Pilots keep asking us for a ready-built 5-inch FPV freestyle quadcopter with GPS. They fly aerobatics by hand, through goggles, over fields and car parks. They crash most weekends and want to fly again the same day. Please design one. We'd sell about 1,500 a year, without battery, radio or goggles. It flies in dry weather, with grass and dust about.

It carries a six-cell 1,300 mAh pack (22.2 V, 220 g, XT60 plug) and an action camera of up to 160 g, so 380 g together. The camera has the usual two 3 mm fingers, 7.5 mm in radius, on an M5 bolt. Each motor has to pull 14 N, for 3 s at a time. Keep the craft under 550 g without the battery, and it must go into a 350 x 300 mm bag compartment with the propellers on. The pilot's own camera is the 20 mm micro size with M2 side screws. It should set by hand anywhere from level to 35 degrees up, and stay there. Owners swap parts, so stay with the common patterns: motors on four M3 screws on a 16 mm circle, 5.1-inch three-blade propellers on M5 shafts, flight boards on 30.5 x 30.5 mm M3, video transmitters on 20 or 25.5 mm square M2, and an SMA aerial. A USB-C plug with a 12.35 x 6.5 mm grip must reach the flight board without taking anything off. A pilot should need only one kind of spare arm, and be able to change it with hand tools and a soldering iron.

On the making side we have milling, turning, sheet metal, routing of sheet materials and several kinds of 3D printing. Our regular suppliers do casting, plastic and rubber moulding, die cutting, anodising and circuit boards, and we buy standard parts from catalogues.

**Design reasoning**

**1. What the flying asks**

I plan for 455 g without battery, so it flies at 835 g with the payload and weighs 0.835 × 9.81 = 8.2 N. Four motors at 14 N give 56 N, or 6.8 times the weight. The load cases are:
- 14 N up at each motor, at the end of an arm.
- 0.22 kg × 56 / 0.835 = 15 N from the battery on its deck at full thrust.
- About 50 N when a pilot pulls the battery plug.
- Crashes, which I can't put a number on. Exposed pieces must therefore be tough, soft or easy to replace.

**2. Rotors wide apart, close front to rear**

The propellers sweep 129.6 mm. The largest square layout that fits 300 mm puts the motors 170 mm apart each way. Its discs then pass only 1 mm from a body 38 mm wide at the tail (85 − 64.8 = 20.2 against 19.2).

I set the motors 178 mm apart across and 139 mm along. The discs clear the rear side panels by 4.8 mm and each other by 9.4 mm. The craft measures 308 x 271 mm over propellers and tail.

**3. Four loose arms between two plates**

A frame cut from one sheet has fewer joints, but one broken arm scraps it. I clamp four separate 5 mm arms between a 3 mm bottom plate and a 3 mm middle plate. Each has an arm screw and one of the stack's screws. A key fills the space between the roots with 0.1 mm play, so a blow along one arm passes into the others. The arm is the same on both faces. Turned over, it fits the opposite hand, so one spare serves all corners.

Plates, arms and key are phenolic laminate, routed. Carbon sheet is several times stiffer, but it conducts. Here the speed controller's 25 V solder joints sit 3.8 mm above the middle plate, and motor leads lie along the arms. At the narrow root (11 x 5 mm) the stress is 14 N × 60 mm / 45 mm³ = 19 MPa, against 100 MPa or more for the laminate. The price is stiffness: with a modulus near 7 GPa the motor rises about 1.7 mm at full thrust.

**4. Drive: torque and current**

Lifting 14 N through this disc takes 294 W ideally, and about twice that from a real propeller. At 30,000 rpm that is about 0.19 N m. A bought 2207 motor of 1,960 rpm/V gives 0.00487 N m/A, so 0.195 N m at 40 A. That margin of about 3% rests on a guessed propeller efficiency, so 14 N isn't shown. If a thrust stand shows less, the motor must have fewer rpm/V. There is no reducer. Two 4 x 9 x 4 bearings carry the 14 N, a small share of their static rating.

Four motors at 40 A draw 160 A, while the XT60 carries 60 A without end. Firmware therefore allows 160 A for 3 s and then holds 60 A, or 15 A a motor (0.073 N m). Hovering with payload takes about a third of that.

**5. A 20 mm bay for the electronics**

The speed controller (41 x 44) and flight controller (38 x 38) float on silicone grommets on four M3 screws, 30.5 mm apart, whose ends stop 1 mm under the top plate. The transmitter sits behind them on the bottom plate. That plate has a 20 mm pattern, and 2.6 mm holes at 25.25 mm that take both 25 and 25.5 mm boards.

Aluminium standoffs, 5 mm across, carry the 2 mm top plate. It spans 67 mm at most, so the battery's 15 N gives no more than 15 N × 67 mm / 4 / 22 mm³ = 11 MPa. Polycarbonate side panels snap onto the standoffs and hook into the bottom plate, so they need no screws. The left panel has a 13.5 x 7.5 mm USB window, with at least 0.5 mm round the plug's grip.

**6. A nose that holds its tilt**

Two milled 7075 cheeks stand 22 mm apart round the 20 mm camera. A silicone pad 1.3 mm thick fills each 1 mm gap. A 7.3 g camera with its weight 10 mm off the pivot needs 0.007 N m at 10 g. The squeezed pads should give about 0.04 N m a side. Lugs on the cheeks stop the tilt at 0 and 40 degrees.

The action camera's mount is moulded in polycarbonate. Its gaps are 3.2 mm at the bolt and still 3.07 mm at the tips of the camera's fingers.

**7. A soft tail for plug, aerials and GPS**

A battery plug on a loose lead could swing into a propeller. I fix it in a 30-degree slope on a TPU tail, which also takes the SMA socket, the receiver's aerial and the GPS. TPU won't hold M2 threads against 50 N, so a 2 mm stainless plate under the slope takes the plug's screws and keys the SMA socket's flat. The tail's own hold, by its sleeves and a lip under the top plate, still needs a 50 N pull test.

**8. Leads**

- Two 4.5 mm battery leads cross over the transmitter, red to plus. A 1,000 µF capacitor sits across the supply.
- Three leads an arm run under a glued cover, then through a notch in the side panel.
- Small keyed plugs join the signal leads to the boards. Only the six-way video socket carries 9 V.

**Making, at 1,500 a year**

- Plates, arms, key: routed. One-sided detail is kept to one face, so no plate needs machining from both sides except for edge chamfers.
- Standoffs, hinge nut: turned, tapped, anodised.
- Cheeks: milled and anodised.
- Panels, mount, arm covers (polycarbonate), root cover (PA6), feet, chin bumper, tail and GPS holder (TPU): injection moulded. Clips and hook have windows behind them, so the panels need no slides.
- Camera pads (silicone), battery pad (EPDM): pressed in moulds.
- Backing plate: laser cut and tapped. Arm strips: die cut.
- Boards: etched and placed.
- Bought: motors, propellers, pilot's camera, transmitter, GPS, receiver, buzzer, plugs, capacitor, straps, screws and nuts.

**Assembly**

1. Lay key and arms on the bottom plate. Add the middle plate with its press nuts and short standoffs, and screw up from below.
2. Fit long standoffs, root cover, motors and feet.
3. Seat the speed controller, transmitter, receiver, buzzer and capacitor.
4. Build the tail and slide it over the rear standoffs.
5. Solder all leads to the open speed controller from above, then add the flight controller.
6. Fit the nose, arm covers and strips, then the top plate with pad and mount.
7. Snap on the panels, thread the straps, and fit the propellers last.

To change an arm, take off straps, panels, top plate and flight controller, which covers the motor pads. Unsolder three leads, and remove the arm screw and stack screw. The arm slides straight out, and its cover is peeled off to free the motor's leads.

**Check against the brief**

| Target | Verdict |
|---|---|
| 14 N a motor for 3 s | to be tested, also with the speed controller hot; the torque margin is slim |
| 380 g payload | to be tested; the arms are strong enough by the sum above, the camera mount and crashes are open |
| Under 550 g | met, 455 g estimated; weigh the first one |
| 350 x 300 mm | met, 308 x 271 mm with the video aerial unscrewed |
| Tilt 0 to 35 degrees | range met, 0 to 40; holding to be tested |
| Standard patterns, XT60, SMA | met: motors on 16 mm, M5 shafts, boards on 30.5 mm, transmitters on 20 and 25.5 mm |
| USB without dismantling | met, 0.5 mm or more round the grip |
| One kind of arm, hand tools and iron | one arm: met; the cover also needs glue, so each spare arm must come with a loose, self-adhesive one, which goes on once the arm is turned to suit its corner |
| Grass and dust | to be tested; motors and bay are open |
| Crashes, flying again the same day | not shown; drop tests must find what breaks, and an arm change must be timed |

**Weak spots**

- Arm stiffness: 8 N/mm under about 45 g puts the arm's resonance near 70 Hz, where it may disturb the flight controller. The same outline can be routed in carbon if flights show the need.
- The speed controller relies on moving air. It mustn't run at full load on a bench without a fan. Ordinary FR4 softens from about 130 °C, so the firmware lowers the current once the board passes 100 °C; this may cost thrust on hot days.
- The panel hook should let go at roughly 7 to 14 N; pull one before release.
- The rear strap passes above the rear discs' inner edges. Each strap's end is 60 mm long or more, and if it came loose it could reach the blades. An elastic keeper 8 mm wide therefore holds it down. The 10 mm or so of tip beyond the keeper lies over 20 mm above the blades. The pilot must push the end through the keeper at every battery change; an end left out of it can still reach the blades. That hazard stays open: the ends must be shortened and the loops moved inboard, until a loose end can't.
- There is no fuse. The radio disarms the motors, and the XT60 isolates everything.

design.py (build123d, millimetres) builds the pieces and their assembly, and ends with product, the parts list, where each made piece names the folder of its shop programs. Its other words: bodies: what moves as one, the first standing still; joins: how the copies of a body hold; joints: a tree, each at 0 in the pose drawn; holds_by: the pair that keeps a setting, or hand, or load; stops: copies that meet at the end of a range; cables: drawn only; order: each copy with the way it comes from, and how far; show: about six seconds of the product at work; in_place: wound, tied or threaded where it sits; yearly: how many are made in a year; spec: the ratings, loads, sizes and flows of such a product; drives: what moves each axis; tools: tool points with their payload; balances: it walks, flies, swims or balances. Part 1 of 2:

FILE: design.py
"""Five-inch wide-X FPV freestyle quadcopter. The nose points to -y; right is +x."""
import math
from functools import cache

from build123d import *


# Axes
MOTOR_X, MOTOR_Y = 89, 69.5
STACK = 30.5 / 2  # flight stack, 30.5 x 30.5 M3
ARM_ANGLE = math.degrees(math.atan2(MOTOR_Y - STACK, MOTOR_X - STACK))  # each arm points at its stack screw
ROTORS = {  # name: side, end, turn (1 is anticlockwise from above), angle of the first blade
    "front left": (-1, -1, -1, 20), "front right": (1, -1, 1, 40), "rear right": (1, 1, -1, 57), "rear left": (-1, 1, 1, 109)}
PIVOT, CAMERA_TILT, TILT_MOST = (-69, 19.5), 15, 40

FOOT_H, BOTTOM_T, ARM_T, MIDDLE_T, BAY_H, TOP_T = 8, 3, 5, 3, 20, 2
ARM_Z = FOOT_H
BOTTOM_Z = ARM_Z - BOTTOM_T
MIDDLE_Z = ARM_Z + ARM_T
DECK_Z = MIDDLE_Z + MIDDLE_T
TOP_Z = DECK_Z + BAY_H
ROOF_Z = TOP_Z + TOP_T
M3_HOLE, M2_HOLE, PRESS_NUT_HOLE, CORNER_R, EDGE = 3.2, 2.2, 4.2, 1.5, 0.5

# Standoffs
POST_D, POST_THREAD, POST_EDGE = 5, 7.5, 0.3
FRONT_POST, MIDDLE_POST, REAR_POST, CROSS_POST = (14, -39), (17, 28), (13.5, 77.5), (-50, 33)

# Arm: u runs outward from the motor's axis, v across
ARM_W, MOTOR_PCD, SHAFT_HOLE = 11, 16, 6.5  # motor seat 16 x 16 M3, set as a cross
ARM_SCREW, ARM_SCREW_SEAT = (-73, 4.6), (6.2, 0.5)  # its head is sunk, so that it fills the press nut
ARM_TIP = [(-15, 5.5, 6), (-8, 9.8, 3), (-3, 9.8, 2), (0, 8.3, 2), (3, 9.8, 2), (8, 9.8, 3), (22, 2.5)]
ARM_WINDOW = [(9.5, -4.2, 1.3), (20, 0, 1.3), (9.5, 4.2, 1.3)]
ARM_LOBE = [(-79, 6, 2), (-75.5, 9, 2), (-70, 9, 3), (-63, 5.5, 6)]
ARM_FLARE = [(-60, -5.5, 30), (-76, -8.5, 20)]
WAIST_X, ROOT_PLAY = 24.5, 0.1
KEY = [(10, 0), (7.5, 4), (8, 8), (4, 8.5), (0, 12.5)]  # a quarter of the key, with its tooth
KEY_HOLE = 6
COVER_U, COVER_L, COVER_H, COVER_TOP, COVER_WALL = -64, 40, 4.2, 7, 1
STRIP_U, STRIP_L, STRIP_H, STRIP_T, STRIP_R, STRIP_SLANT = -61, 42, 3, 0.5, 0.5, 2.5
STRIP = [(STRIP_SLANT, 0), (STRIP_L - STRIP_SLANT, 0), (STRIP_L, STRIP_H), (0, STRIP_H)]
FOOT_RIM = [(1, 10.6), (4, 12.2), (10, 11.8), (24, 5), (25.5, 2)]
FOOT_SOLE = [(1.3, 8.3), (4, 10), (9, 9.7), (17.5, 4), (18.5, 1.5)]
FOOT_LIP, FOOT_SEAT, FOOT_CORE, KEEL_U, KEEL_W = 3.5, 1.7, 5, -9, 4.4
LIMITER_D, LIMITER_L, LIMITER_FLANGE = 4.4, 2, (6.5, 0.5)  # a steel sleeve takes each foot screw's force to the arm, and its flange nips the foot

# Plates: right halves, from the nose back
NOSE = [(7, -77.5), (9.5, -80.3), (17, -80.3, 2.5), (17.5, -74), (17.5, -67.5)]
BOTTOM_NECK = [(15.3, -64, 2), (15.3, -46, 3), (20, -42.5, 2), (27, -42, 2.5)]
BOTTOM_DECK = [(18, 37, 4), (17, 72), (17.5, 82, 3)]
BOTTOM_LOBE, MIDDLE_LOBE = [(-66, 9.3), (-66, -6.3), (-77, -8.7, 15)], [(-67, 8.8), (-73, -7.8)]
MIDDLE_FRONT, MIDDLE_REAR = [(8, -27, 4), (14, -31.5, 3), (22, -31.5, 2)], [(22, 33, 3), (12, 33, 2), (9.5, 36, 2)]
BOTTOM_WINDOWS = [[(-6, -66), (6, -66), (9, -58), (-9, -58)], [(0, 44), (6, 54), (0, 64), (-6, 54)]]
MIDDLE_WINDOW = [(0, -10), (9, 0), (0, 10), (-9, 0)]
TIE_X, TIE_Y, TIE_SLOT = 5.9, 31.5, (2.6, 4)
TOP_HALF = [(17.3, -42), (17.5, -35, 4), (21.5, -27, 4), (21.5, -20, 4), (16.5, -12, 3), (16.5, 14, 3), (21, 21, 3), (21, 31, 3),
            (16.5, 36, 3), (16.5, 66, 4), (18, 72, 4), (18, 82, 3)]
TOP_VENT_X, TOP_VENT_YS, TOP_VENT, TOP_VENT_ANGLE = 10.8, (22.5, 27.5, 32.5), (6, 2.6), 45
TOP_EYE = [(-3.3, 55, 2), (3.3, 55, 2), (1.4, 71, 1.3), (-1.4, 71, 1.3)]
PAD_HALF = [(10.5, -31), (12, -34.5), (16, -34.5), (20, -26.5, 3), (20, -20.5, 3), (15.3, -12.5, 3), (15.3, 14.5, 3), (18.5, 21), (13.6, 25, 1),
            (13.6, 31), (15.3, 36), (15.3, 66), (14.5, 72.5), (10, 74.5), (9.5, 80.5)]
PAD_RIB = [(12.8, -24), (13.5, -20), (12, 0), (11.7, 18), (7.6, 19.5), (7.4, 36), (10.2, 50), (10.7, 66), (9.3, 75), (7, 75), (3.8, 67), (3.8, 54), (2.8, 34), (4, 24), (4, -13)]
PAD_T, RIB_H, STUD_D, STUD_H, STUD_PITCH, SPINE = 1, 1.6, 1.2, 0.4, 2.1, (-16, 18)

# Nose: outlines are (y, z)
CHEEK_X, CHEEK_T, CHEEK_POCKET, CHEEK_RELIEF, CHEEK_EDGE, CAMERA_GAP = 11, 6, 2, 0.6, 0.8, 20
CHEEK = [(-80.5, ARM_Z, 1), (-67.2, ARM_Z, 1), (-42.3, 35, 1), (-42.3, ROOF_Z, 1), (-77, 34, 1.5), (-84.5, 19, 2), (-84, 15, 2)]
CHEEK_WINDOW = [(-71.5, 23.5), (-58, 23.5), (-52.8, 28.7), (-55, 30.3), (-68.5, 29.7)]
CHEEK_SEAT = [(-90, 17), (-66.3, 17), (-63, 22.8), (-57.3, 22.8), (-51.2, 28.7), (-54, 31.4), (-90, 30)]
CHEEK_RELIEFS = [[(-78.6, 27.2), (-73, 27.2), (-70.6, 30.6), (-67.8, 30.8), (-66, 33.9), (-75.9, 32.7)],
                 [(-66.4, 31), (-61.8, 31.2), (-59.6, 34.6), (-64.6, 34)], [(-60.4, 31.3), (-56, 31.5), (-53.6, 35.3), (-58.2, 34.8)],
                 [(-81.2, 21), (-76, 21), (-75, 22.8), (-80.3, 22.8)], [(-79.7, 24), (-74.5, 24), (-73.5, 25.8), (-78.8, 25.8)],
                 [(-73, 10), (-67.8, 10), (-62.6, 15.6), (-70, 15.6)]]
CHEEK_SCREW_YS, CHEEK_THREAD, TAP_RUNOUT = (-76.3, -70.3), 6.5, 1
CAMERA_PAD = [(-78.5, 10), (-68, 10), (-65.4, 13), (-65.4, 18.3), (-62.3, 22.2), (-57.6, 22.2), (-51.4, 28.7), (-54.1, 31.2), (-77, 30.2), (-82.5, 19)]
PAD_SQUEEZE = 0.3  # each pad is so much thicker than its room, and grips the camera
PAD_PLUG, CAMERA_BACK, STOP_H, STOP_L, STOP_W = 2, 4, 2.2, 4, 2
BUMPER_WALL, BUMPER_FLOOR, BUMPER_BACK, HEAD_HOLE = 1.6, 1.5, -66, 6
WAVE_WASHER = (2.2, 5, 0.5)  # DIN 137 M2: keeps the camera screw tight as the tilt is set
ROOT_COVER = [(19, -45.5), (29, -43.5), (29, -35)]
ROOT_COVER_T, ROOT_SEAT, ROOT_SCREW = 3.5, 1.2, (24.5, -38.8)

# Action-camera mount: the standard's three fingers, 3.2 apart, on an M5 bolt
HINGE, FINGER_R, FINGER_MIDDLE, FINGER_GAP, FINGER_OUTER, HINGE_HOLE = (-51.5, 46.3), 7, 3, 3.2, 4.4, 5.2
FINGER_DRAFT = 0.009  # a side for each millimetre of height; fingers and gaps have their sizes at the bolt
FINGER_ROOM = 8.1  # from the bolt to the gaps' floor: a standard camera's fingers are R 7.5
MOUNT_W, MOUNT_T, MOUNT_FRONT, MOUNT_KNEE, MOUNT_BACK, MOUNT_DROP = 20.4, 2.5, -63, -42.3, -32, 3
MOUNT_SCREW, MOUNT_EYE = (6.5, -38.5), (7, 4, -36.5)
NUT_FLANGE, NUT_FLANGE_T, NUT_D, NUT_L, NUT_TIGHT, NUT_EDGE = 9.5, 1.5, 7.5, 4, 0.04, 0.4  # the spigot is knurled

# Side panel: plan (y, x of the outer face), the rest (y, z)
PANEL_PLAN, PANEL_WALL, PANEL_RELIEF = [(-67, 17.2), (-44, 19.2), (-22.5, 24), (22.5, 24), (36, 22.6), (62, 19.6), (82, 19.2)], 1.5, 0.4
PANEL = [(-66.5, 8.3), (-62, 8.3), (-62, 3.6), (-47.5, 3.6), (-46.5, 8.3), (-42.5, 8.3), (-41, 9.9), (-39, 9.9), (-36.5, 17.7), (-23, 17.7), (-21, 20.6), (-12, 20.6), (-9, 16.2),
         (9, 16.2), (12, 20.6), (21, 20.6), (23, 17.7), (36, 17.7), (43, 9.5), (51, 19), (58, 19.5), (68, 25), (81.5, 25), (81.5, 35.8),
         (70.5, 35.8), (69, 37.3), (64.8, 37.3), (62, 32.3), (40, 32.3), (38, 35.8), (21, 35.8), (21, 37.3), (-14, 37.3), (-15.5, 35.8), (-29, 35.8), (-31, 37.3),
         (-41.9, 37.3), (-41.9, 34.9)]  # the lower edge passes over the arm roots
FRONT_VENTS = [((-49, 20.3), (-38, 28.8), 3), ((-41.7, 21.5), (-33.3, 28.5), 3), ((-34.7, 22.2), (-27.2, 28.3), 3), ((-27.7, 23), (-23.2, 26.8), 3),
               ((-22.2, 24), (-21.2, 25.3), 1.6)]  # foot, head, width
FRONT_FRAME = [(-54.3, 18.8), (-26, 20.8), (-21.5, 21.6), (-18, 24.5), (-22.5, 29.6), (-40.8, 30)]
REAR_VENT, REAR_VENTS, REAR_VENT_PITCH, REAR_VENT_SIZE, REAR_VENT_LEAN = (44, 26.8), 6, 4.2, (6, 2), 15
REAR_FRAME = [(39.5, 22, 2.5), (58, 22, 4), (67, 26, 3), (68.3, 31.9, 2.5), (42.5, 31.9, 3)]
PANEL_DIAMOND, PANEL_SLOT = [(-49.5, 13.5), (-43, 17), (-39.5, 13.5), (-44, 9.5), (-48, 9.5)], (-53, 8.4, 2.2)
PANEL_SHIELD = [(-13, 36.6), (20.3, 36.6), (11, 32), (-3, 32)]
PANEL_RIDGES = [[(-63, 9.3), (-50.5, 14.3), (-50, 16), (-55.5, 17.5)], [(69, 26.3), (80.7, 26.3), (80.7, 28.3), (69.3, 28.3)]]
PANEL_RIB = (-59.4, 6.5, 4, 1.4, 15.45)  # y, z, length, height, inner x: a knock on the nose end goes into the bottom plate's edge
HOOK_X, HOOK_W, HOOK_T, HOOK_BARB, HOOK_SLOT = 9, 3, 1.4, 0.6, (3.4, 6.4)  # behind the low window a hook snaps into a slot of the bottom plate
HOOK_LIP = (6, 1.3)  # width, thickness: it lies under the plate and keeps the hook down in its slot
USB_WINDOW = (13.5, 7.5)  # in the left panel, for a USB-C plug's 12.35 x 6.5 grip
CLIPS = [(FRONT_POST, 32.2), (MIDDLE_POST, 32.5), (MIDDLE_POST, 21), (REAR_POST, 32.4)]
CLIP_H, CLIP_JAW, CLIP_BARB, CLIP_THROAT, CLIP_REACH = 3.3, 1.2, 0.5, 1.6, 2.5
SHUT_OFF = 3  # degrees: clips and hook lean with their windows, through which the mould's halves shut on each other

# Tail: rows are y, half width, top, top chamfer, height of the crease
TAIL_Y, TAIL_Z, TAIL_WALL, SLOPE, SLOPE_AT, SHELF_DROP, SMA_X, SMA_S = 82.3, 5.5, 2.2, 30, (92, 37.3), 3, -7, 14.4
XT60_SCREW, XT60_BODY, XT60_FLANGE = 10.75, (15.8, 8.2), (27, 9, 2)  # XT60 panel plug
SMA_D, SMA_FLAT, SMA_HOLE, SMA_HOLE_FLAT, SMA_STUB = 6.35, 2.75, 6.5, 2.85, 3.5  # SMA bulkhead, 1/4-36, with its flat so far from the axis
SMA_PASSAGE, SMA_WASHER = 6.8, (9.5, 0.5)
BACKING_T, BACKING_DEPTH = 2, SHELF_DROP + TAIL_WALL  # a steel plate under the slope takes the plug's screws and keys the SMA socket
BACKING_FORK, BACKING_SIDE = [(8.1, 4.3, 0.5), (8.1, -3, 0.8)], [(13.6, -3), (13.6, 3), (11.9, 9), (11.9, 19.3, 4.8)]  # x, and down the slope
TAIL_LIP = (9, 78, 84, 3)  # half width, from y, to y, thickness: it lies under the top plate and holds the tail down
SLEEVE_D, SLEEVE_TOP, TAIL_SCREW, TAIL_SEAT, AERIAL = 8.2, 24.5, (113.5, 9), (9, 8.5), (85.5, 11)
SLEEVE_BORE, SLEEVE_LEAD_IN, AERIAL_HOLE, AERIAL_BOSS = POST_D + 0.2, 0.6, 1.6, 4.6
TAIL_PEGS, PEG_D, PEG_L = [(84.6, 37.4), (106, 9.5)], 2.2, 3  # on the right half
TAIL_FACETS = [(15.6, [(84.3, 17), (89, 17), (89, 23.3), (86.5, 25), (84.3, 24.3)]), (16.2, [(87.2, 25.8), (89, 24.6), (90, 28), (88.2, 28.4)])]  # x of the floor, outline

# GPS holder: v runs aft along its lid, w up from it
GPS_AT, GPS_TILT, GPS_BOX, GPS_LID, GPS_SIZE = (123, 23.3), 17, (25, 29, 13), 1.3, (20, 20, 7)
GPS_WINDOW = [(4, -8.5), (10, -2), (10, 2), (4, 8.5)]
GPS_CAP, GPS_CAP_H = [(11, -5.5), (11, 9), (7, 10), (7, 13)], 0.7
GPS_SCOOP, GPS_SCOOP_DEPTH = [(7, -14.5), (4, -9.5)], 0.4
GPS_DENTS, GPS_DENT = [(-2, -7, 7, 2.5), (5.3, -6, 2.5, 7), (10.5, -3, 4, 3.5)], 0.7  # in each side: middle, length and height; depth
GPS_WELL, GPS_TONGUE, GPS_EYE_R, TENON_WALL = (15, 2.5), 8, 3.2, 1.3

# Motor 2207 and propeller 5.1 x 3.6 x 3
BELL_D, BASE_T, SEAT_H, STUD_L, STATOR_D, STATOR_H, STATOR_Z, TEETH, POLES = 27.9, 3.5, 19.2, 13, 22, 7, 6.3, 12, 14
BEARING, BEARING_ZS, TUBE_D, RING_Z, RING_H, RING_T = (4, 9, 4), (1.8, 10), 10.6, 5.3, 8.5, 0.9
COLLAR_R, COLLAR_Z = 3.6, SEAT_H - 0.8  # on the shaft, under the propeller
HUB_D, HUB_H, HUB_BORE, BLADES, CAMBER = 13.2, 7, 5.1, 3, 0.05
PROPELLER_NUT_H = 5.8
HUB_CORE_D, HUB_CORE_DEPTH = 1.7, 5.5
BLADE = [  # radius, leading edge, trailing edge, their heights, thickness, thickness of the trailing edge
    (12, 4.9, -6.4, 5.6, 1.2, 2.5, 0.4), (20, 6.6, -7.9, 6, 0.6, 1.9, 0.3), (30, 8, -7.3, 5.9, 0.6, 1.5, 0.3),
    (43, 7.6, -5.3, 5.4, 1.4, 1.2, 0.25), (54, 6.1, -3.7, 4.9, 2.3, 0.9, 0.25), (61, 4.1, -3.1, 4.4, 2.8, 0.7, 0.25), (64.8, 2, -2.9, 4, 3, 0.5, 0.25)]
BLADE_ROOT = [(6.4, 5, -5.3, 4.1, 1.8, 5.4, 2), (7.2, 4.6, -5.2, 4.5, 1.7, 3.9, 1.1), (9, 4.5, -5.5, 5.1, 1.5, 3, 0.6), BLADE[0]]  # it flares into the hub

# Straps: the middle line (x, z), from the loop's lower bar round to its upper bar
STRAP_W, WEB_T, FLEECE_T, LOOP_WIRE, STRAP_END = 20, 0.8, 1.2, 1.6, -20
STITCH, SEAM_Y, SEAM_STEP = (2.2, 0.5, 0.5), 8, 3  # length, width and twice the depth of a stitch
KEEPER_T, KEEPER_AT = 0.8, (8, 15)  # an elastic band round strap and returned end; between which points of the end, counted from its tip
STRAP_UNDER = [(19.6, 37.2), (16.5, 35.4), (10, 35.2), (0, 35.2), (-10, 35.2), (-16.5, 35.4), (-19.6, 37.2)]
FRONT_STRAP = (2, [(32, 45.5), (25, 41), *STRAP_UNDER, (-24, 43), (-29, 52), (-31, 62), (-28, 70), (-20, 74.5), (-9, 75.5), (3, 73.5), (16, 67.5), (29, 58.5), (38.5, 49)])
REAR_STRAP = (51, [(31, 46), (24, 41.5), *STRAP_UNDER, (-24.5, 41.7), (-31.5, 46.5), (-34.5, 52.5), (-31.5, 58), (-22, 62.3), (-9, 63.7), (3, 63), (15, 60), (26.5, 55), (36.5, 49.5)])

# Electrics
BOARD_T, BOARD_HOLE, GROMMET_D, GROMMET_LIP, PRESS_NUT_H = 1.6, 4, 6.2, 2.3, 1.5
ESC_SIZE, FC_SIZE, BOARD_R = (41, 44), (38, 38), 3
GROMMET_H = BOARD_T + 2 * GROMMET_LIP
ESC_Z = DECK_Z + PRESS_NUT_H + GROMMET_LIP
FC_Z = ESC_Z + GROMMET_H
PHASE_X, PHASE_YS, BATTERY_PAD, CAPACITOR_X = 18.7, (9.8, 5.9, 2), (8, 19), 2.2  # all leads are soldered from above
LEAD_HOLE, BATTERY_HOLE = 1.5, 3
USB_X, USB_Z = -FC_SIZE[0] / 2, FC_Z + 2 * BOARD_T  # middle of the socket's mouth
SOCKET_DEPTH, SOCKET_H, SOCKET_INSET, PLUG_L, WAY = 4.3, 2.9, 0.7, 2, 1  # JST SH
SOCKETS = {  # name: ways, board, x, end
    "esc": (8, "esc", -4.6, -1), "stack": (8, "fc", -4.6, -1), "nose": (5, "fc", 6.2, -1),
    "video": (6, "fc", -7.9, 1), "gps": (4, "fc", 1, 1), "radio": (4, "fc", 8.9, 1)}  # only the video socket has six ways, and only it carries 9 V
CAPACITOR = (10, 20, 27)  # diameter, length, y of its bung; it is tied to the frame, and soft leads reach the floating board
VTX_Y, VTX_SIZE, VTX_HOLES, VTX_SMALL_HOLES, VTX_LIFT, VTX_T, DAMPER_TOP = 54, 32, 25.5, 20, 4, 1.2, 1.5
VTX_SEAT, VTX_SEAT_HOLE = 25.25, 2.6  # takes both the 25 and the 25.5 pattern
RECEIVER_Y, RECEIVER, RECEIVER_PLUG, BUZZER_Y, BUZZER = 77, (16, 10, 3.5), (-1, -3), -49, (9, 5.5)
LEAD_D, POWER_D, SIGNAL_D, COAX_D = 1.7, 4.5, 0.8, 1.1
CROSSING_Y, CROSSING_ZS = 60, (20.9, 25.6)  # the battery leads cross over the transmitter, minus under plus

MIN = (Align.CENTER, Align.CENTER, Align.MIN)
MAX = (Align.CENTER, Align.CENTER, Align.MAX)


# ---------------------------------------------------------------- outlines and places
def shape(points, radius=0.0, on=Plane.XY):
    """A face through corners (a, b) or (a, b, radius), rounded by radius where they name none."""
    corners, turns = [Vector(*p[:2]) for p in points], []
    for k, (p, here) in enumerate(zip(points, corners)):
        r = p[2] if len(p) > 2 else radius
        back, ahead = (corners[k - 1] - here).normalized(), (corners[(k + 1) % len(corners)] - here).normalized()
        half = math.acos(max(-1, min(1, back.dot(ahead)))) / 2
        if r and half < math.radians(89.5):
            run = r / math.tan(half)
            turns.append((here + back * run, here + (back + ahead).normalized() * (r / math.sin(half) - r), here + ahead * run))
        else:
            turns.append((here,))
    edges = []
    for turn, following in zip(turns, turns[1:] + turns[:1]):
        if len(turn) == 3:
            edges.append(Edge.make_three_point_arc(*turn))
        edges.append(Edge.make_line(turn[-1], following[0]))
    face = Face(Wire(edges))
    return on.location * (face if face.normal_at().Z > 0 else -face)


def flatted(d, flat):
    """A circle with a flat at x = flat."""
    y = math.sqrt(d * d / 4 - flat * flat)
    return Face(Wire([Edge.make_three_point_arc((flat, y), (-d / 2, 0), (flat, -y)), Edge.make_line((flat, -y), (flat, y))]))


def across_x(half):
    return half + [(-p[0], *p[1:]) for p in half[::-1] if p[0]]


def across_y(half):
    return half + [(p[0], -p[1], *p[2:]) for p in half[::-1] if p[1]]


def pair(x, y):
    return [(-x, y), (x, y)]


def square(x, y, middle=0):
    return pair(x, middle - y) + pair(x, middle + y)


def side(x):
    """The plane of outlines (y, z), at x."""
    return Plane.YZ.offset(x)


def on_arm(u, v, *rest):
    """Where a point of the rear right arm lies in the plan."""
    p = Vector(u, v).rotate(Axis.Z, ARM_ANGLE)
    return (MOTOR_X + p.X, MOTOR_Y + p.Y, *rest)


def in_arm(x, y, *rest):
    p = Vector(x - MOTOR_X, y - MOTOR_Y).rotate(Axis.Z, -ARM_ANGLE)
    return (p.X, p.Y, *rest)


def arm_place(sx, sy, z):
    return Pos(sx * MOTOR_X, sy * MOTOR_Y, z) * Rot(0, 0, math.degrees(math.atan2(sy * (MOTOR_Y - STACK), sx * (MOTOR_X - STACK))))


def forward(points):
    return [(p[0], -p[1], *p[2:]) for p in points]


def tilted(y, z, angle):
    """A plane that falls toward the tail."""
    return Plane(origin=(0, y, z), x_dir=(1, 0, 0), z_dir=(0, math.sin(math.radians(angle)), math.cos(math.radians(angle))))


MOTOR_HOLES = [tuple(Vector(MOTOR_PCD / 2, 0).rotate(Axis.Z, 45 + 90 * k))[:2] for k in (3, 0, 1, 2)]  # the outer two first
ARM_HOLES, STACK_HOLES = square(*on_arm(*ARM_SCREW)), square(STACK, STACK)
CHEEK_HOLES = [p for y in CHEEK_SCREW_YS for p in pair(CHEEK_X + CHEEK_T / 2, y)]
SLOPE_PLANE, GPS_PLANE = tilted(*SLOPE_AT, SLOPE), tilted(*GPS_AT, GPS_TILT)
SMA_PLACE = SLOPE_PLANE.location * Pos(SMA_X, SMA_S, -SHELF_DROP)
CAMERA_PLACE = Pos(0, *PIVOT) * Rot(-CAMERA_TILT, 0, 0)


# ---------------------------------------------------------------- phenolic laminate
def make_bottom_plate():
    lobe = [on_arm(*p) for p in BOTTOM_LOBE]
    with BuildPart() as plate:
        with BuildSketch():
            add(shape(across_x(NOSE + BOTTOM_NECK + forward(lobe) + [(WAIST_X, 0, 6)] + lobe[::-1] + BOTTOM_DECK), CORNER_R))
            for window in BOTTOM_WINDOWS:
                add(shape(window, CORNER_R), mode=Mode.SUBTRACT)
            with Locations(pair(HOOK_X - HOOK_SLOT[0] / 2, PANEL_SLOT[0])):
                RectangleRounded(*HOOK_SLOT, 1.2, mode=Mode.SUBTRACT)
            with Locations(ARM_HOLES + STACK_HOLES + CHEEK_HOLES + pair(*FRONT_POST) + pair(*REAR_POST)):
                Circle(M3_HOLE / 2, mode=Mode.SUBTRACT)
            with Locations(square(VTX_SMALL_HOLES / 2, VTX_SMALL_HOLES / 2, VTX_Y) + pair(*ROOT_SCREW)):
                Circle(M2_HOLE / 2, mode=Mode.SUBTRACT)
            with Locations(square(VTX_SEAT / 2, VTX_SEAT / 2, VTX_Y)):
                Circle(VTX_SEAT_HOLE / 2, mode=Mode.SUBTRACT)
            Circle(KEY_HOLE / 2, mode=Mode.SUBTRACT)
        extrude(amount=BOTTOM_T)
        chamfer(plate.faces().sort_by(Axis.Z)[0].outer_wire().edges(), EDGE)
        with Locations(ARM_HOLES):
            Cylinder(ARM_SCREW_SEAT[0] / 2, ARM_SCREW_SEAT[1], align=MIN, mode=Mode.SUBTRACT)
    return plate.part


def make_middle_plate():
    lobe = [on_arm(*p) for p in MIDDLE_LOBE]
    with BuildPart() as plate:
        with BuildSketch():
            add(shape(across_x(MIDDLE_FRONT + forward(lobe) + [(WAIST_X - 0.5, 0, 10)] + lobe[::-1] + MIDDLE_REAR), CORNER_R))
            add(shape(MIDDLE_WINDOW, 2), mode=Mode.SUBTRACT)
            with Locations(ARM_HOLES + STACK_HOLES):
                Circle(PRESS_NUT_HOLE / 2, mode=Mode.SUBTRACT)
            with Locations(pair(*MIDDLE_POST)):
                Circle(M3_HOLE / 2, mode=Mode.SUBTRACT)
            with Locations(pair(TIE_X, TIE_Y)):
                SlotOverall(TIE_SLOT[1] + 1, TIE_SLOT[0], rotation=90, mode=Mode.SUBTRACT)
        extrude(amount=MIDDLE_T)
        chamfer(plate.faces().sort_by(Axis.Z)[-1].outer_wire().edges(), EDGE)
    return plate.part


def top_vents():
    with BuildSketch() as vents:
        for way in (-1, 1):
            with Locations([(way * TOP_VENT_X, y) for y in TOP_VENT_YS]):
                SlotOverall(*TOP_VENT, rotation=way * TOP_VENT_ANGLE)
        add(shape(TOP_EYE))
    return vents.sketch


def make_top_plate():
    with BuildPart() as plate:
        with BuildSketch():
            add(shape(across_x(TOP_HALF), CORNER_R))
            add(top_vents(), mode=Mode.SUBTRACT)
            with Locations(pair(*FRONT_POST) + pair(*MIDDLE_POST) + pair(*REAR_POST)):
                Circle(M3_HOLE / 2, mode=Mode.SUBTRACT)
            with Locations(pair(*MOUNT_SCREW)):
                Circle(M2_HOLE / 2, mode=Mode.SUBTRACT)
        extrude(amount=TOP_T)
        chamfer([e for f in plate.faces().filter_by(Axis.Z) for e in f.outer_wire().edges()], EDGE)  # the straps bend round it
    return plate.part


def make_arm():
    """One arm serves all four corners: two lie turned over."""
    notch = [in_arm(x + ROOT_PLAY, y + ROOT_PLAY, r) for (x, y), r in zip(KEY[:4], (0.8, 1.3, 1.3, 0.8))]
    root = ARM_FLARE + [in_arm(WAIST_X, ROOT_PLAY, 0.8)] + notch + [(notch[-1][0] - 0.5, ARM_LOBE[0][1], 0.8)] + ARM_LOBE
    with BuildPart() as arm:
        with BuildSketch():
            add(shape(across_y(ARM_TIP) + root, CORNER_R))
            add(shape(ARM_WINDOW), mode=Mode.SUBTRACT)
            with Locations(MOTOR_HOLES + [ARM_SCREW, in_arm(STACK, STACK)]):
                Circle(M3_HOLE / 2, mode=Mode.SUBTRACT)
            Circle(SHAFT_HOLE / 2, mode=Mode.SUBTRACT)
        extrude(amount=ARM_T / 2, both=True)
        chamfer([e for f in arm.faces().filter_by(Axis.Z) for e in f.outer_wire().edges()], EDGE)
    return arm.part


def make_centre_key():
    quarter = [(x, y, r) for (x, y), r in zip(KEY, (1.3, 1.3, 1.3, 1.3, 1.3))]
    with BuildPart() as key:
        with BuildSketch():
            add(shape(across_x(forward(quarter[:0:-1]) + quarter)))
            Circle(KEY_HOLE / 2, mode=Mode.SUBTRACT)
        extrude(amount=ARM_T)
    return key.part


# ---------------------------------------------------------------- turned and milled aluminium
def standoff(length):
    with BuildPart() as post:
        Cylinder(POST_D / 2, length, align=MIN)
        chamfer(post.edges().filter_by(GeomType.CIRCLE), POST_EDGE)
        for z, align in ((0, MIN), (length, MAX)):
            with Locations((0, 0, z)):
                Cylinder(1.5, POST_THREAD, align=align, mode=Mode.SUBTRACT)
                Cylinder(1.25, POST_THREAD + TAP_RUNOUT, align=align, mode=Mode.SUBTRACT)
    return post.part


def make_long_standoff():
    return standoff(TOP_Z - ARM_Z)


def make_short_standoff():
    return standoff(BAY_H)


def make_cross_standoff():
    return standoff(2 * CHEEK_X)


def make_hinge_nut():
    with BuildPart() as nut:
        Cylinder(NUT_FLANGE / 2, NUT_FLANGE_T, align=MIN)
        Cylinder((NUT_D + NUT_TIGHT) / 2, NUT_L, align=MAX)
        chamfer([nut.edges().filter_by(GeomType.CIRCLE).sort_by(Axis.Z)[k] for k in (0, -1)], NUT_EDGE)
        Hole(2.5)
    return nut.part


def tilt_stop():
    """A lug on each cheek, which the camera's back meets at both ends of its tilt."""
    knee = Vector(PIVOT[0] + CAMERA_BACK + 0.02, PIVOT[1] - CAMERA_BACK * math.tan(math.radians(TILT_MOST / 2)))
    low = [Vector(0, -STOP_L), Vector(STOP_W, 1 - STOP_L)]
    high = [Vector(p.X, -p.Y).rotate(Axis.Z, -TILT_MOST) for p in low[::-1]]
    return [tuple(knee + p)[:2] for p in [Vector()] + low + high]


@cache
def make_right_cheek():
    outer = CHEEK_X + CHEEK_T
    with BuildPart() as cheek:
        extrude(shape(CHEEK, on=side(CHEEK_X)), CHEEK_T)
        chamfer(cheek.faces().sort_by(Axis.X)[-1].edges(), CHEEK_EDGE)
        extrude(shape(CHEEK_SEAT, 1.8, side(CHEEK_X)), CHEEK_POCKET, mode=Mode.SUBTRACT)
        extrude(shape(CHEEK_WINDOW, 1, side(CHEEK_X)), CHEEK_T, mode=Mode.SUBTRACT)
        extrude(shape(tilt_stop(), 0.4, side(CHEEK_X)), -STOP_H)
        for relief in CHEEK_RELIEFS:
            extrude(shape(relief, 0.8, side(outer)), -CHEEK_RELIEF, mode=Mode.SUBTRACT)
        for at, d in ((CROSS_POST, M3_HOLE), (PIVOT, M2_HOLE)):
            with Locations(side(outer).location * Pos(*at)):
                Hole(d / 2)
        with Locations([(x, y, ARM_Z) for x, y in CHEEK_HOLES if x > 0]):
            Cylinder(1.5, CHEEK_THREAD, align=MIN, mode=Mode.SUBTRACT)
            Cylinder(1.25, CHEEK_THREAD + TAP_RUNOUT, align=MIN, mode=Mode.SUBTRACT)
    return cheek.part


def make_left_cheek():
    return mirror(make_right_cheek(), Plane.YZ)


# ---------------------------------------------------------------- mouldings
@cache
def make_right_camera_pad():
    with BuildPart() as pad:
        extrude(shape(CAMERA_PAD, 2, side(CHEEK_X)), CAMERA_GAP / 2 - PAD_SQUEEZE - CHEEK_X)
        with BuildSketch(side(CHEEK_X)):
            add(shape(CHEEK_SEAT, 1.8))
            offset(amount=-0.4)
            add(shape(CAMERA_PAD, 2), mode=Mode.INTERSECT)
        extrude(amount=CHEEK_POCKET)
        with BuildSketch(side(CHEEK_X + CHEEK_POCKET)):
            add(shape(CHEEK_WINDOW, 1))
            offset(amount=-0.1)
        extrude(amount=PAD_PLUG)
        with Locations(side(CHEEK_X).location * Pos(*PIVOT)):
            Hole(M2_HOLE / 2)
    return pad.part


def make_left_camera_pad():
    return mirror(make_right_camera_pad(), Plane.YZ)


def make_chin_bumper():
    nose = shape(across_x(NOSE + [(NOSE[-1][0], BUMPER_BACK + 5)]), CORNER_R + 0.5)
    with BuildPart() as bumper:
        with BuildSketch(Plane.XY.offset(-BUMPER_FLOOR)):
            add(nose)
            offset(amount=BUMPER_WALL)
        extrude(amount=BUMPER_FLOOR + BOTTOM_T)
        chamfer([e for f in bumper.faces().filter_by(Axis.Z) for e in f.edges()], 0.6)
        with BuildSketch():
            add(nose)
            offset(amount=0.25)
        extrude(amount=BOTTOM_T, mode=Mode.SUBTRACT)
        split(bisect_by=Plane.XZ.offset(-BUMPER_BACK))
        with Locations(CHEEK_HOLES[:2]):
            Hole(M3_HOLE / 2)
        with Locations(CHEEK_HOLES[2:]):  # the rear screws bear on the plate itself
            Hole(HEAD_HOLE / 2)
    return bumper.part


def make_root_cover():
    """A guard under the bottom plate, ahead of the front arms."""
    with BuildPart() as cover:
        extrude(shape(across_x(ROOT_COVER), CORNER_R), -ROOT_COVER_T, taper=2)
        with Locations(pair(*FRONT_POST)):
            Hole(3.1)
        with Locations(pair(*ROOT_SCREW)):
            Hole(M2_HOLE / 2)
        with BuildSketch(Plane.XY.offset(-ROOT_SEAT)):
            with Locations(pair(*ROOT_SCREW)):
                RegularPolygon(2.05, 6, major_radius=False)  # for an M2 nut
        extrude(amount=-ROOT_COVER_T, mode=Mode.SUBTRACT)
    return cover.part


def make_foot():
    rim, sole = (across_y(half) for half in (FOOT_RIM, FOOT_SOLE))
    lip = [(u - 0.6 * (u > 20), v - math.copysign(0.7, v)) for u, v in rim]
    with BuildPart() as foot:
        loft([shape(points, 0, Plane.XY.offset(z)) for points, z in ((sole, -FOOT_H), (rim, -2.5), (rim, 0), (lip, FOOT_LIP))], ruled=True)
        loft([shape([(KEEL_U + inset, -w), (4, -w), (4, w), (KEEL_U + inset, w)], 0, Plane.XY.offset(z))
              for z, inset, w in ((-FOOT_H, 1.5, KEEL_W / 2 - 0.5), (0, 0, KEEL_W / 2))], ruled=True)
        with BuildSketch():
            add(shape(across_y(ARM_TIP), CORNER_R))
            offset(amount=0.15)
        extrude(amount=FOOT_LIP, mode=Mode.SUBTRACT)
        extrude(shape(ARM_WINDOW), -FOOT_CORE, taper=1, mode=Mode.SUBTRACT)  # cored under the arm
        with Locations(MOTOR_HOLES[:2]):
            Hole(LIMITER_D / 2 + 0.05)
        with Locations([(u, v, -FOOT_SEAT) for u, v in MOTOR_HOLES[:2]]):
            Cylinder(LIMITER_FLANGE[0] / 2 + 0.1, FOOT_H, align=MAX, mode=Mode.SUBTRACT)
    return foot.part


def cover_section(inset):
    w, top, h = ARM_W / 2 - EDGE - inset, COVER_TOP / 2 - 0.45 * inset, COVER_H - inset
    return shape(across_x([(w, 0), (w - 0.05, 2.4 - 0.4 * inset), (top, h)]), 0, side(0))


def make_arm_cover():
    with BuildPart() as cover:
        extrude(cover_section(0), COVER_L)
        extrude(cover_section(COVER_WALL), COVER_L, mode=Mode.SUBTRACT)
    return cover.part


def make_arm_strip():
    with BuildPart() as strip:
        extrude(shape(STRIP, STRIP_R), STRIP_T)
    return strip.part


def make_battery_pad():
    ribs = [shape([(way * x, y) for x, y in PAD_RIB], 0.8, Plane.XY.offset(PAD_T)) for way in (-1, 1)]
    rim, rows = ribs[1].outer_wire(), range(-14, 43)
    grid = [Vector((k + row % 2 / 2) * STUD_PITCH, row * STUD_PITCH * math.sin(math.pi / 3), PAD_T) for row in rows for k in range(1, 7)]
    studs = [p for p in grid if ribs[1].is_inside(p) and rim.distance_to(p) > STUD_D / 2 + 0.1]
    with BuildPart() as pad:
        extrude(shape(across_x(PAD_HALF), 1), PAD_T)
        extrude(ribs, RIB_H)
        with BuildSketch(Plane.XY.offset(PAD_T)):
            with Locations((0, sum(SPINE) / 2)):
                SlotOverall(SPINE[1] - SPINE[0], 1.4, rotation=90)
        extrude(amount=STUD_H)
        extrude(top_vents(), PAD_T + RIB_H, mode=Mode.SUBTRACT)
        with Locations([(way * p.X, p.Y, PAD_T + RIB_H) for p in studs for way in (-1, 1)]):
            Cylinder(STUD_D / 2, STUD_H, align=MIN)
    return pad.part


def panel_x(y):
    (y0, x0), (y1, x1) = next(s for s in zip(PANEL_PLAN, PANEL_PLAN[1:]) if y <= s[1][0])
    return x0 + (x1 - x0) * (y - y0) / (y1 - y0)


def panel_layer(inner, outer):
    """What lies between two distances from the side panel's outer face."""
    plan = [(x + outer, y) for y, x in PANEL_PLAN] + [(x + inner, y) for y, x in PANEL_PLAN[::-1]]
    return Solid.extrude(shape(plan), (0, 0, 40))


def taper_x(y, z, small, large, x0, x1):
    """A block along x that widens from small (at x0) to large (at x1)."""
    return Solid.make_loft([shape([(y + a * w / 2, z + b * h / 2) for a, b in ((-1, -1), (1, -1), (1, 1), (-1, 1))], 0, side(x)).outer_wire()
                            for (w, h), x in ((small, x0), (large, x1))], ruled=True)


def shut_off(run):
    return run * math.tan(math.radians(SHUT_OFF))


def clip_block(clip, widths, reach):
    """As high as a clip's jaws, between two distances outward from its standoff."""
    (x, y), z = clip
    return taper_x(y, z, *[(w, CLIP_H + 2 * shut_off(run)) for w, run in zip(widths, reach)], x + reach[0], x + reach[1])


def clip_windows():
    """The openings behind the clips' barbs."""
    return [clip_block(clip, (POST_D + 0.1, POST_D + 0.4), (0, 10)) for clip in CLIPS]


def hook_prism(profile):
    """profile: (x, z); it widens outward."""
    y, x0, x1 = PANEL_SLOT[0], HOOK_X - 3, HOOK_X + 11
    tip, root = HOOK_W / 2, HOOK_W / 2 + shut_off(x1 - x0)
    with BuildPart() as prism:
        extrude(shape(profile, 0, Plane.XZ), 80)
        extrude(shape([(x0, y - tip), (x1, y - root), (x1, y + root), (x0, y + tip)]), 20, mode=Mode.INTERSECT)
    return prism.part


def hook_window():
    """It leaves the hook its arm, and a face at 45 degrees that holds."""
    _, z, h = PANEL_SLOT
    low, high = z - h / 2, z + h / 2
    nose, end = HOOK_X + low - ARM_Z, HOOK_X + 11
    return hook_prism([(nose, low), (end, low - shut_off(end - nose)), (end, high + 0.15), (HOOK_X + high - ARM_Z, high)])


def hook_blank():
    """Its lead-in rises at 30 degrees."""
    low, top, tip = ARM_Z - HOOK_BARB, PANEL_SLOT[1] + PANEL_SLOT[2] / 2 + HOOK_T, HOOK_X - 2.8
    return hook_prism([(tip, top - 0.1), (tip, low + 1), (tip + 1.7, low), (HOOK_X + 11, low), (HOOK_X + 11, top + 0.2)])


@cache
def make_right_panel():
    def through(points, radius=0.0):
        return Solid.extrude(shape(points, radius, side(10)), (20, 0, 0))

    with BuildPart() as clips:
        for clip in CLIPS:
            ((x, y), z), span = clip, POST_D + 0.1 + 2 * CLIP_JAW
            add(clip_block(clip, (span, span + 0.6), (-CLIP_REACH, 8)))
            add(taper_x(y, z + math.copysign(CLIP_H / 2 + 1.2, 26 - z), (3, 1.2), (3.3, 1.4), x + POST_D / 2 + 0.03, x + 8))  # stop against the standoff
            with Locations((x, y, z)):
                Cylinder(POST_D / 2 + 0.05, CLIP_H + 0.6, mode=Mode.SUBTRACT)
            throat = POST_D - 2 * CLIP_BARB
            add(taper_x(y, z, (throat + 1.1, CLIP_H + 0.2), (throat, CLIP_H + 0.2), x - CLIP_REACH, x - CLIP_THROAT + 0.05), mode=Mode.SUBTRACT)  # lead-in
        y, z, length, height, x = PANEL_RIB
        add(taper_x(y, z, (length, height), (length + 0.2, height + 0.2), x, x + 5))
        add(hook_blank())
        add(taper_x(PANEL_SLOT[0], BOTTOM_Z - HOOK_LIP[1] / 2, [v - 0.25 for v in HOOK_LIP], HOOK_LIP, HOOK_X - 1, HOOK_X + 11))
        add(panel_layer(-15, -PANEL_WALL / 2), mode=Mode.INTERSECT)
    with BuildPart() as panel:
        add(panel_layer(-PANEL_WALL, 0))
        for relief in (FRONT_FRAME, REAR_FRAME, PANEL_DIAMOND, PANEL_SHIELD, *PANEL_RIDGES):
            add(panel_layer(-PANEL_RELIEF, PANEL_RELIEF) & through(relief, 0.4))
        add(through(PANEL), mode=Mode.INTERSECT)
        with BuildSketch(side(10)):
            for (y0, z0), (y1, z1), w in FRONT_VENTS:
                add(shape([(y0 - w / 2, z0), (y0 + w / 2, z0), (y1 + w / 2, z1), (y1 - w / 2, z1)], 0.3))
            with Locations([(REAR_VENT[0] + k * REAR_VENT_PITCH, REAR_VENT[1] + 0.3 * k) for k in range(REAR_VENTS)]):
                RectangleRounded(*REAR_VENT_SIZE, 0.6, rotation=90 - REAR_VENT_LEAN)
        extrude(amount=20, mode=Mode.SUBTRACT)
        add(clips.part)
        add([*clip_windows(), hook_window()], mode=Mode.SUBTRACT)
    return panel.part


def make_left_panel():
    with BuildPart() as panel:
        add(mirror(make_right_panel(), Plane.YZ))
        with BuildSketch(side(USB_X)):
            with Locations((0, USB_Z)):
                RectangleRounded(*USB_WINDOW, 1.5)
        extrude(amount=-10, mode=Mode.SUBTRACT)
    return panel.part


MOUNT_UNDER = [(MOUNT_FRONT, ROOF_Z - MOUNT_DROP), (MOUNT_KNEE, ROOF_Z), (MOUNT_BACK, ROOF_Z)]
FINGER_X = FINGER_MIDDLE / 2 + FINGER_GAP + FINGER_OUTER / 2
FINGER_FACE = FINGER_X + FINGER_OUTER / 2
HINGE_SEAT, NUT_BORE_X = FINGER_FACE + 0.03, FINGER_FACE - FINGER_OUTER - 0.5  # head and nut bear on the drafted faces; the nut's bore runs out in the gap

def make_camera_mount():
    def blade(x, thick, profile, z0, z1, level):
        """A finger or lug that thins from z0 toward z1, and has its thickness at level."""
        root, tip = thick / 2 + FINGER_DRAFT * abs(level - z0), thick / 2 - FINGER_DRAFT * abs(z1 - level)
        wedge = [(x - root, z0), (x + root, z0), (x + tip, z1), (x - tip, z1)]
        return Solid.extrude(shape(profile, 0, side(-15)), (30, 0, 0)) & Solid.extrude(shape(wedge, 0, Plane.XZ), (0, 70, 0)).moved(Pos(0, -70, 0))

    def peak(centre, r, lean, foot, way):
        """A profile with a round tip about centre, whose flanks lean out to the feet at heights foot."""
        tip = centre[1] + way * r / math.sin(math.radians(lean))
        run = math.tan(math.radians(lean))
        return [(centre[0] - abs(tip - foot[0]) * run, foot[0]), (centre[0] + abs(tip - foot[1]) * run, foot[1]), (centre[0], tip, r)]

    with BuildPart() as mount:
        extrude(shape(MOUNT_UNDER + [(y, z + MOUNT_T) for y, z in MOUNT_UNDER[::-1]], 0, side(0)), MOUNT_W / 2, both=True)
        extrude(shape(across_x([(MOUNT_W / 2, MOUNT_FRONT, 1.5), (MOUNT_W / 2, MOUNT_BACK, 3)])), 60, mode=Mode.INTERSECT)
        with Locations(side(0).location * Pos(*HINGE)):
            Cylinder(FINGER_ROOM, 2 * FINGER_X, mode=Mode.SUBTRACT)
        for x, thick in ((-FINGER_X, FINGER_OUTER), (0, FINGER_MIDDLE), (FINGER_X, FINGER_OUTER)):
            add(blade(x, thick, peak(HINGE, FINGER_R, 17, (ROOF_Z - 1.9, ROOF_Z + 0.9), 1), ROOF_Z - 2, HINGE[1] + FINGER_R + 1, HINGE[1]).solids())
        for x in (-FINGER_X, FINGER_X):
            add(blade(x, FINGER_OUTER - 0.6, peak(CROSS_POST, 4.2, 10, (ROOF_Z - 0.6, ROOF_Z + 0.4), -1), ROOF_Z + 1, CROSS_POST[1] - 5, ROOF_Z + 1).solids())
        for at, d in ((HINGE, HINGE_HOLE), (CROSS_POST, POST_D + 0.2)):
            with Locations(side(0).location * Pos(*at)):
                Hole(d / 2)
        with Locations(side(NUT_BORE_X).location * Pos(*HINGE)):
            Cylinder(NUT_D / 2, FINGER_OUTER + 1, align=MIN, mode=Mode.SUBTRACT)
        with Locations(pair(*MOUNT_SCREW)):
            Cylinder(M2_HOLE / 2, 100, mode=Mode.SUBTRACT)
        with BuildSketch(Plane.XY.offset(ROOF_Z - 1)):
            with Locations((0, MOUNT_EYE[2])):
                RectangleRounded(*MOUNT_EYE[:2], 1)
        extrude(amount=MOUNT_T + 2, mode=Mode.SUBTRACT)
    return mount.part


def slope_z(y, drop=0.0):
    return SLOPE_AT[1] - (y - SLOPE_AT[0]) * math.tan(math.radians(SLOPE)) - drop / math.cos(math.radians(SLOPE))


TAIL_ROWS = [(TAIL_Y, 16.3, ROOF_Z, 3.5, 30), (83.8, 17, slope_z(85.6), 3.5, 30), (85.6, 17, slope_z(85.6), 3.2, 30), (93, 17, slope_z(93), 2.8, 27),
             (98, 15.3, slope_z(98), 2.6, 24), (98.6, 15.1, slope_z(98.6, SHELF_DROP), 1.5, 23), (107.5, 12.6, slope_z(107.5, SHELF_DROP), 1.2, 17),
             (112, 12.2, 15, 1.2, 11), (118, 11.8, 10.5, 1.2, 8)]
TAIL_ROOM = [(80, 12.2, 33.5, 3), (90, 12.8, slope_z(90, BACKING_DEPTH + 1), 2), (97, 12.4, slope_z(97, BACKING_DEPTH + 1), 0.6), (107.3, 10.6, slope_z(107.3, BACKING_DEPTH + 1), 0.3)]
TAIL_SKID = [(87, 6), (117.5, 6), (117, 10), (108, 17), (90, 14)]


def tail_section(y, points):
    return shape(points, 0, Plane.XZ.offset(-y))


def along_gps(points, x0, x1):
    """An outline (v, w) of the GPS holder's side, from x0 to x1."""
    return Solid.extrude(shape(points, 0, side(x0)), (x1 - x0, 0, 0))


def gps_pocket():
    """Open to the front, with a well for the module's shield."""
    w, l, low = GPS_SIZE[0] / 2 + 0.1, GPS_SIZE[1] / 2 + 0.1, -GPS_LID - GPS_SIZE[2] - 0.05
    return [along_gps([(-30, z0), (l, z0), (l, z1), (-30, z1)], -x, x) for x, z0, z1 in ((w, low, -GPS_LID), (GPS_WELL[0] / 2, low - GPS_WELL[1], low))]


def gps_window():
    return Solid.extrude(shape(across_x(GPS_WINDOW), 0, Plane.XY.offset(-GPS_LID)), (0, 0, 30))


def make_gps_holder():
    w, l, h = GPS_BOX[0] / 2, GPS_BOX[1] / 2, GPS_BOX[2]
    _, v, z = GPS_PLANE.to_local_coords(Vector(0, *TAIL_SCREW))

    def plan(inset, level):
        a, b = w - inset, l - inset
        return shape(across_x([(a - 1, -b), (a, 1 - b), (a, b - 3), (a - 3, b)]), 0, Plane.XY.offset(level))

    with BuildPart() as holder:
        loft([plan(1.5, -h), plan(0, 1.5 - h), plan(0, -1.5), plan(1.5, 0)], ruled=True)
        extrude(shape(across_x(GPS_CAP)), GPS_CAP_H)
        extrude(shape(across_x(GPS_SCOOP)), -GPS_SCOOP_DEPTH, mode=Mode.SUBTRACT)
        with BuildSketch(side(0)):  # the tongue, which the tail's screw clamps
            add(shape([(v - 5.5, 1 - h), (v, z - 2 * GPS_EYE_R, GPS_EYE_R - 0.3), (v + 7, 1 - h)]))
            with Locations((v, z)):
                Circle(M2_HOLE / 2, mode=Mode.SUBTRACT)
        extrude(amount=GPS_TONGUE / 2, both=True)
        for y, level, length, height in GPS_DENTS:
            with Locations([(x, y, level) for x in (-w, w)]):
                Box(2 * GPS_DENT, length, height, mode=Mode.SUBTRACT)
        add([*gps_pocket(), gps_window()], mode=Mode.SUBTRACT)
    return holder.part


TENON = (-GPS_BOX[1] / 2 - 2.1, -GPS_SIZE[1] / 2 - 0.1, -GPS_LID - GPS_SIZE[2], -GPS_LID - 0.05)  # from v, to v, from w, to w: it shuts the GPS pocket


@cache
def tail_outside():
    front, floor, (v0, v1, w0, w1) = -GPS_BOX[1] / 2 - 0.1, -GPS_BOX[2] - 0.1, TENON
    with BuildPart() as body:
        loft([tail_section(y, [(0, TAIL_Z), (half - 2.5, TAIL_Z), (half - 1.5, TAIL_Z + 1), (half, crease), (half - 0.4, top - c), (half - 0.4 - c, top), (0, top)])
              for y, half, top, c, crease in TAIL_ROWS], ruled=True)
        with BuildPart(mode=Mode.PRIVATE) as skid:
            extrude(shape(TAIL_SKID, 0, side(0)), 18)
            extrude(shape([(0, 80), (16.8, 80), (16.8, 93), (12.6, 119), (0, 119)]), 20, mode=Mode.INTERSECT)
        add(skid.part)
        for x, facet in TAIL_FACETS:
            extrude(shape(facet, 0.4, side(x)), 3, mode=Mode.SUBTRACT)
        with Locations(side(14).location * Pos(*AERIAL)):
            Cylinder(AERIAL_BOSS / 2, 3, align=MIN)
        add(GPS_PLANE.location * along_gps([(front, 5), (front, floor + 1.5), (front + 1.5, floor), (20, floor), (20, 5)], -1, 20), mode=Mode.SUBTRACT)  # the holder's seat
        add(GPS_PLANE.location * along_gps([(v0, w0), (v1, w0), (v1, w1), (v0 + 2, w1), (v0, w1 - 1.6)], 0, GPS_SIZE[0] / 2))
    return body.part


@cache
def tail_room():
    """The bays of a tail half, all open to the parting."""
    (v0, v1, w0, w1), gps = TENON, GPS_PLANE.location
    with BuildPart() as room:
        loft([tail_section(y, [(-1, ARM_Z), (half - 1.5, ARM_Z), (half, 20), (half, top - c), (half - c, top), (-1, top)]) for y, half, top, c in TAIL_ROOM], ruled=True)
        add(gps * along_gps([(v0, 5), (v0, -13), (v0 + 3, -23), (20, -23), (20, 5)], -2, 20), mode=Mode.SUBTRACT)  # the rear wall
        for v, x in ((v0 - 2, 3), (v0 + 2, GPS_SIZE[0] / 2 - TENON_WALL)):  # the GPS lead passes the wall and the hollow tenon
            add(gps * along_gps([(v, w0 + TENON_WALL), (0, w0 + TENON_WALL), (0, w1 - 2.5), (v, w1 - 2.5)], -1, x))
        add(gps * along_gps([(-11, -12), (-5.5, -24), (20, -24), (20, -12)], -1, GPS_TONGUE / 2 + 0.05))
        a, b = XT60_BODY[0] / 2 + 0.1, XT60_BODY[1] / 2 + 0.1
        extrude(shape([(-1, -b), (a, -b), (a, b), (-1, b)], 0, SLOPE_PLANE.offset(1)), -9)
        with BuildSketch(SLOPE_PLANE.offset(1)):  # for the plug's screw, under its flange
            SlotCenterPoint((XT60_SCREW / 2 + 1, 0), (XT60_SCREW, 0), M2_HOLE)
        extrude(amount=-9)
        seat = [(x + 0.15, s + math.copysign(0.15, s), *r) for x, s, *r in BACKING_SIDE]
        extrude(shape([(-1, seat[0][1]), *seat, (-1, seat[-1][1])], 0, SLOPE_PLANE.offset(-BACKING_DEPTH)), -2 * BACKING_T)
        with Locations(side(10).location * Pos(*AERIAL)):
            Cone(2, AERIAL_HOLE / 2, 3.5, align=MIN)  # leads the aerial in
    return room.part


def sma_passage():
    """Upright, so that a slide can form it; the washer covers it. On the right side."""
    middle = (SLOPE_PLANE.location * Pos(-SMA_X, SMA_S, -SHELF_DROP - TAIL_WALL / 2)).position
    return Solid.make_cylinder(SMA_PASSAGE / 2, 50, Plane(origin=middle - Vector(0, 0, 10))).split(SLOPE_PLANE.offset(-BACKING_DEPTH))


def sleeve_bore():
    r = SLEEVE_BORE / 2
    return Pos(*REAR_POST, ARM_Z + 0.1) * turned([(0, -30), (r + SLEEVE_LEAD_IN, -30), (r + SLEEVE_LEAD_IN, 0), (r, SLEEVE_LEAD_IN), (r, SLEEVE_TOP - ARM_Z - 0.1), (0, SLEEVE_TOP - ARM_Z - 0.1)])


def tail_half(left):
    """Laid out on the right side."""
    x, y = REAR_POST
    with BuildPart() as half:
        add(tail_outside())
        add(tail_room(), mode=Mode.SUBTRACT)
        w, y0, y1, thick = TAIL_LIP
        extrude(shape([(0, y0), (w, y0), (w, y1), (0, y1)], 0, Plane.XY.offset(TOP_Z - 0.2)), -thick)
        extrude(shape([(x - 0.5, y), (x + 2.2, y), (x + 2.2, TAIL_Y + 1), (x - 0.5, TAIL_Y + 1)], 0, Plane.XY.offset(ARM_Z + 0.1)), SLEEVE_TOP - ARM_Z - 0.1)
        with Locations((x, y, ARM_Z + 0.1)):
            Cylinder(SLEEVE_D / 2, SLEEVE_TOP - ARM_Z - 0.1, align=MIN)
        add(sleeve_bore(), mode=Mode.SUBTRACT)
        for at, d in ((TAIL_SCREW, M2_HOLE), (AERIAL, AERIAL_HOLE)):
            with Locations(side(0).location * Pos(*at)):
                Hole(d / 2)
        if left:
            add(sma_passage(), mode=Mode.SUBTRACT)
        with BuildSketch(side(TAIL_SEAT[left])):
            with Locations(TAIL_SCREW):
                RegularPolygon(2.05, 6, major_radius=False) if left else Circle(2.1)
        extrude(amount=10, mode=Mode.SUBTRACT)
        with Locations([side(0).location * Pos(*peg) for peg in TAIL_PEGS]):
            if left:
                Cylinder(PEG_D / 2, PEG_L + 0.5, align=MIN, mode=Mode.SUBTRACT)
            else:
                Cone(PEG_D / 2 - 0.3, PEG_D / 2 - 0.02, PEG_L, align=MAX)
    return half.part


def make_right_tail():
    return tail_half(False)


def make_left_tail():
    return mirror(tail_half(True), Plane.YZ)


def make_backing_plate():
    """A fork round the battery plug, with a tongue to the SMA socket."""
    (x, root), (_, end, r) = BACKING_SIDE[2:]
    tongue = [(2 * SMA_X + x, root), (2 * SMA_X + x, end, r)]
    with BuildPart() as plate:
        with BuildSketch():
            add(shape(BACKING_FORK + BACKING_SIDE[:3] + tongue + [(-p[0], *p[1:]) for p in (BACKING_FORK + BACKING_SIDE)[::-1]], 1))
            add(Pos(SMA_X, SMA_S) * flatted(SMA_HOLE, SMA_HOLE_FLAT), mode=Mode.SUBTRACT)
            with Locations(pair(XT60_SCREW, 0)):
                Circle(1, mode=Mode.SUBTRACT)  # tapped M2
        extrude(amount=BACKING_T)
    return plate.part


# ---------------------------------------------------------------- circuit boards, bare
def board(size):
    with BuildPart() as laminate:
        with BuildSketch():
            RectangleRounded(*size, BOARD_R)
            with Locations(STACK_HOLES):
                Circle(BOARD_HOLE / 2, mode=Mode.SUBTRACT)
        extrude(amount=BOARD_T)
    return laminate.part


def make_speed_controller():
    with BuildPart() as esc:
        add(board(ESC_SIZE))
        with Locations(pair(*BATTERY_PAD)):
            Hole(BATTERY_HOLE / 2)
        with Locations([p for y in PHASE_YS for p in square(PHASE_X, y)] + pair(CAPACITOR_X, BATTERY_PAD[1])):
            Hole(LEAD_HOLE / 2)
    return esc.part


def make_flight_controller():
    return board(FC_SIZE)


# ---------------------------------------------------------------- the bought motor
def turned(profile):
    """A solid of revolution about z from corners (r, z)."""
    with BuildPart() as part:
        revolve(shape(profile, 0, Plane.XZ), Axis.Z)
    return part.part


def ring(inner, outer, z0, z1):
    return turned([(inner / 2, z0), (outer / 2, z0), (outer / 2, z1), (inner / 2, z1)])


def make_motor_base():
    (_, outer, wide), (low, high) = BEARING, BEARING_ZS
    with BuildPart() as base:
        with BuildSketch():
            Circle(6.8)
            with PolarLocations(MOTOR_PCD / 2 - 1.2, 4, 45):
                RectangleRounded(8, 5.2, 1.2)
            with Locations(MOTOR_HOLES):
                Circle(1.5, mode=Mode.SUBTRACT)
        extrude(amount=BASE_T)
        Cylinder(TUBE_D / 2, high + wide, align=MIN)
        add(turned([(0, 0), (outer / 2, 0), (outer / 2, low + wide), (3.8, low + wide), (3.8, high), (outer / 2, high), (outer / 2, high + wide), (0, high + wide)]), mode=Mode.SUBTRACT)
    return base.part


def make_motor_stator():
    with BuildPart() as core:
        with BuildSketch(Plane.XY.offset(STATOR_Z)):
            Circle(STATOR_D / 2)
            Circle(STATOR_D / 2 - 0.7, mode=Mode.SUBTRACT)
            with PolarLocations(STATOR_D / 2, TEETH, 180 / TEETH):
                Rectangle(3, 1.3, mode=Mode.SUBTRACT)
            with PolarLocations(8.3, TEETH):
                Rectangle(4.6, 1.6)
            Circle(6.4)
            Circle(TUBE_D / 2, mode=Mode.SUBTRACT)
        extrude(amount=STATOR_H)
    return core.part


def make_motor_winding():
    with BuildPart() as coil:
        loft([shape([(-w, STATOR_Z - h), (w, STATOR_Z - h), (w, STATOR_Z + STATOR_H + h), (-w, STATOR_Z + STATOR_H + h)], 1.1, side(r))
              for r, w, h in ((6.45, 1.6, 1), (9.95, 2.4, 1.7))], ruled=True)
        with Locations((8, 0, STATOR_Z)):
            Box(6, 1.6, STATOR_H, align=MIN, mode=Mode.SUBTRACT)
    with BuildPart() as winding:
        with PolarLocations(0, TEETH):
            add(coil.part)
        add(ring(11.2, 14.4, STATOR_Z - 1.4, STATOR_Z - 0.3))  # the links between the coils
    return winding.part
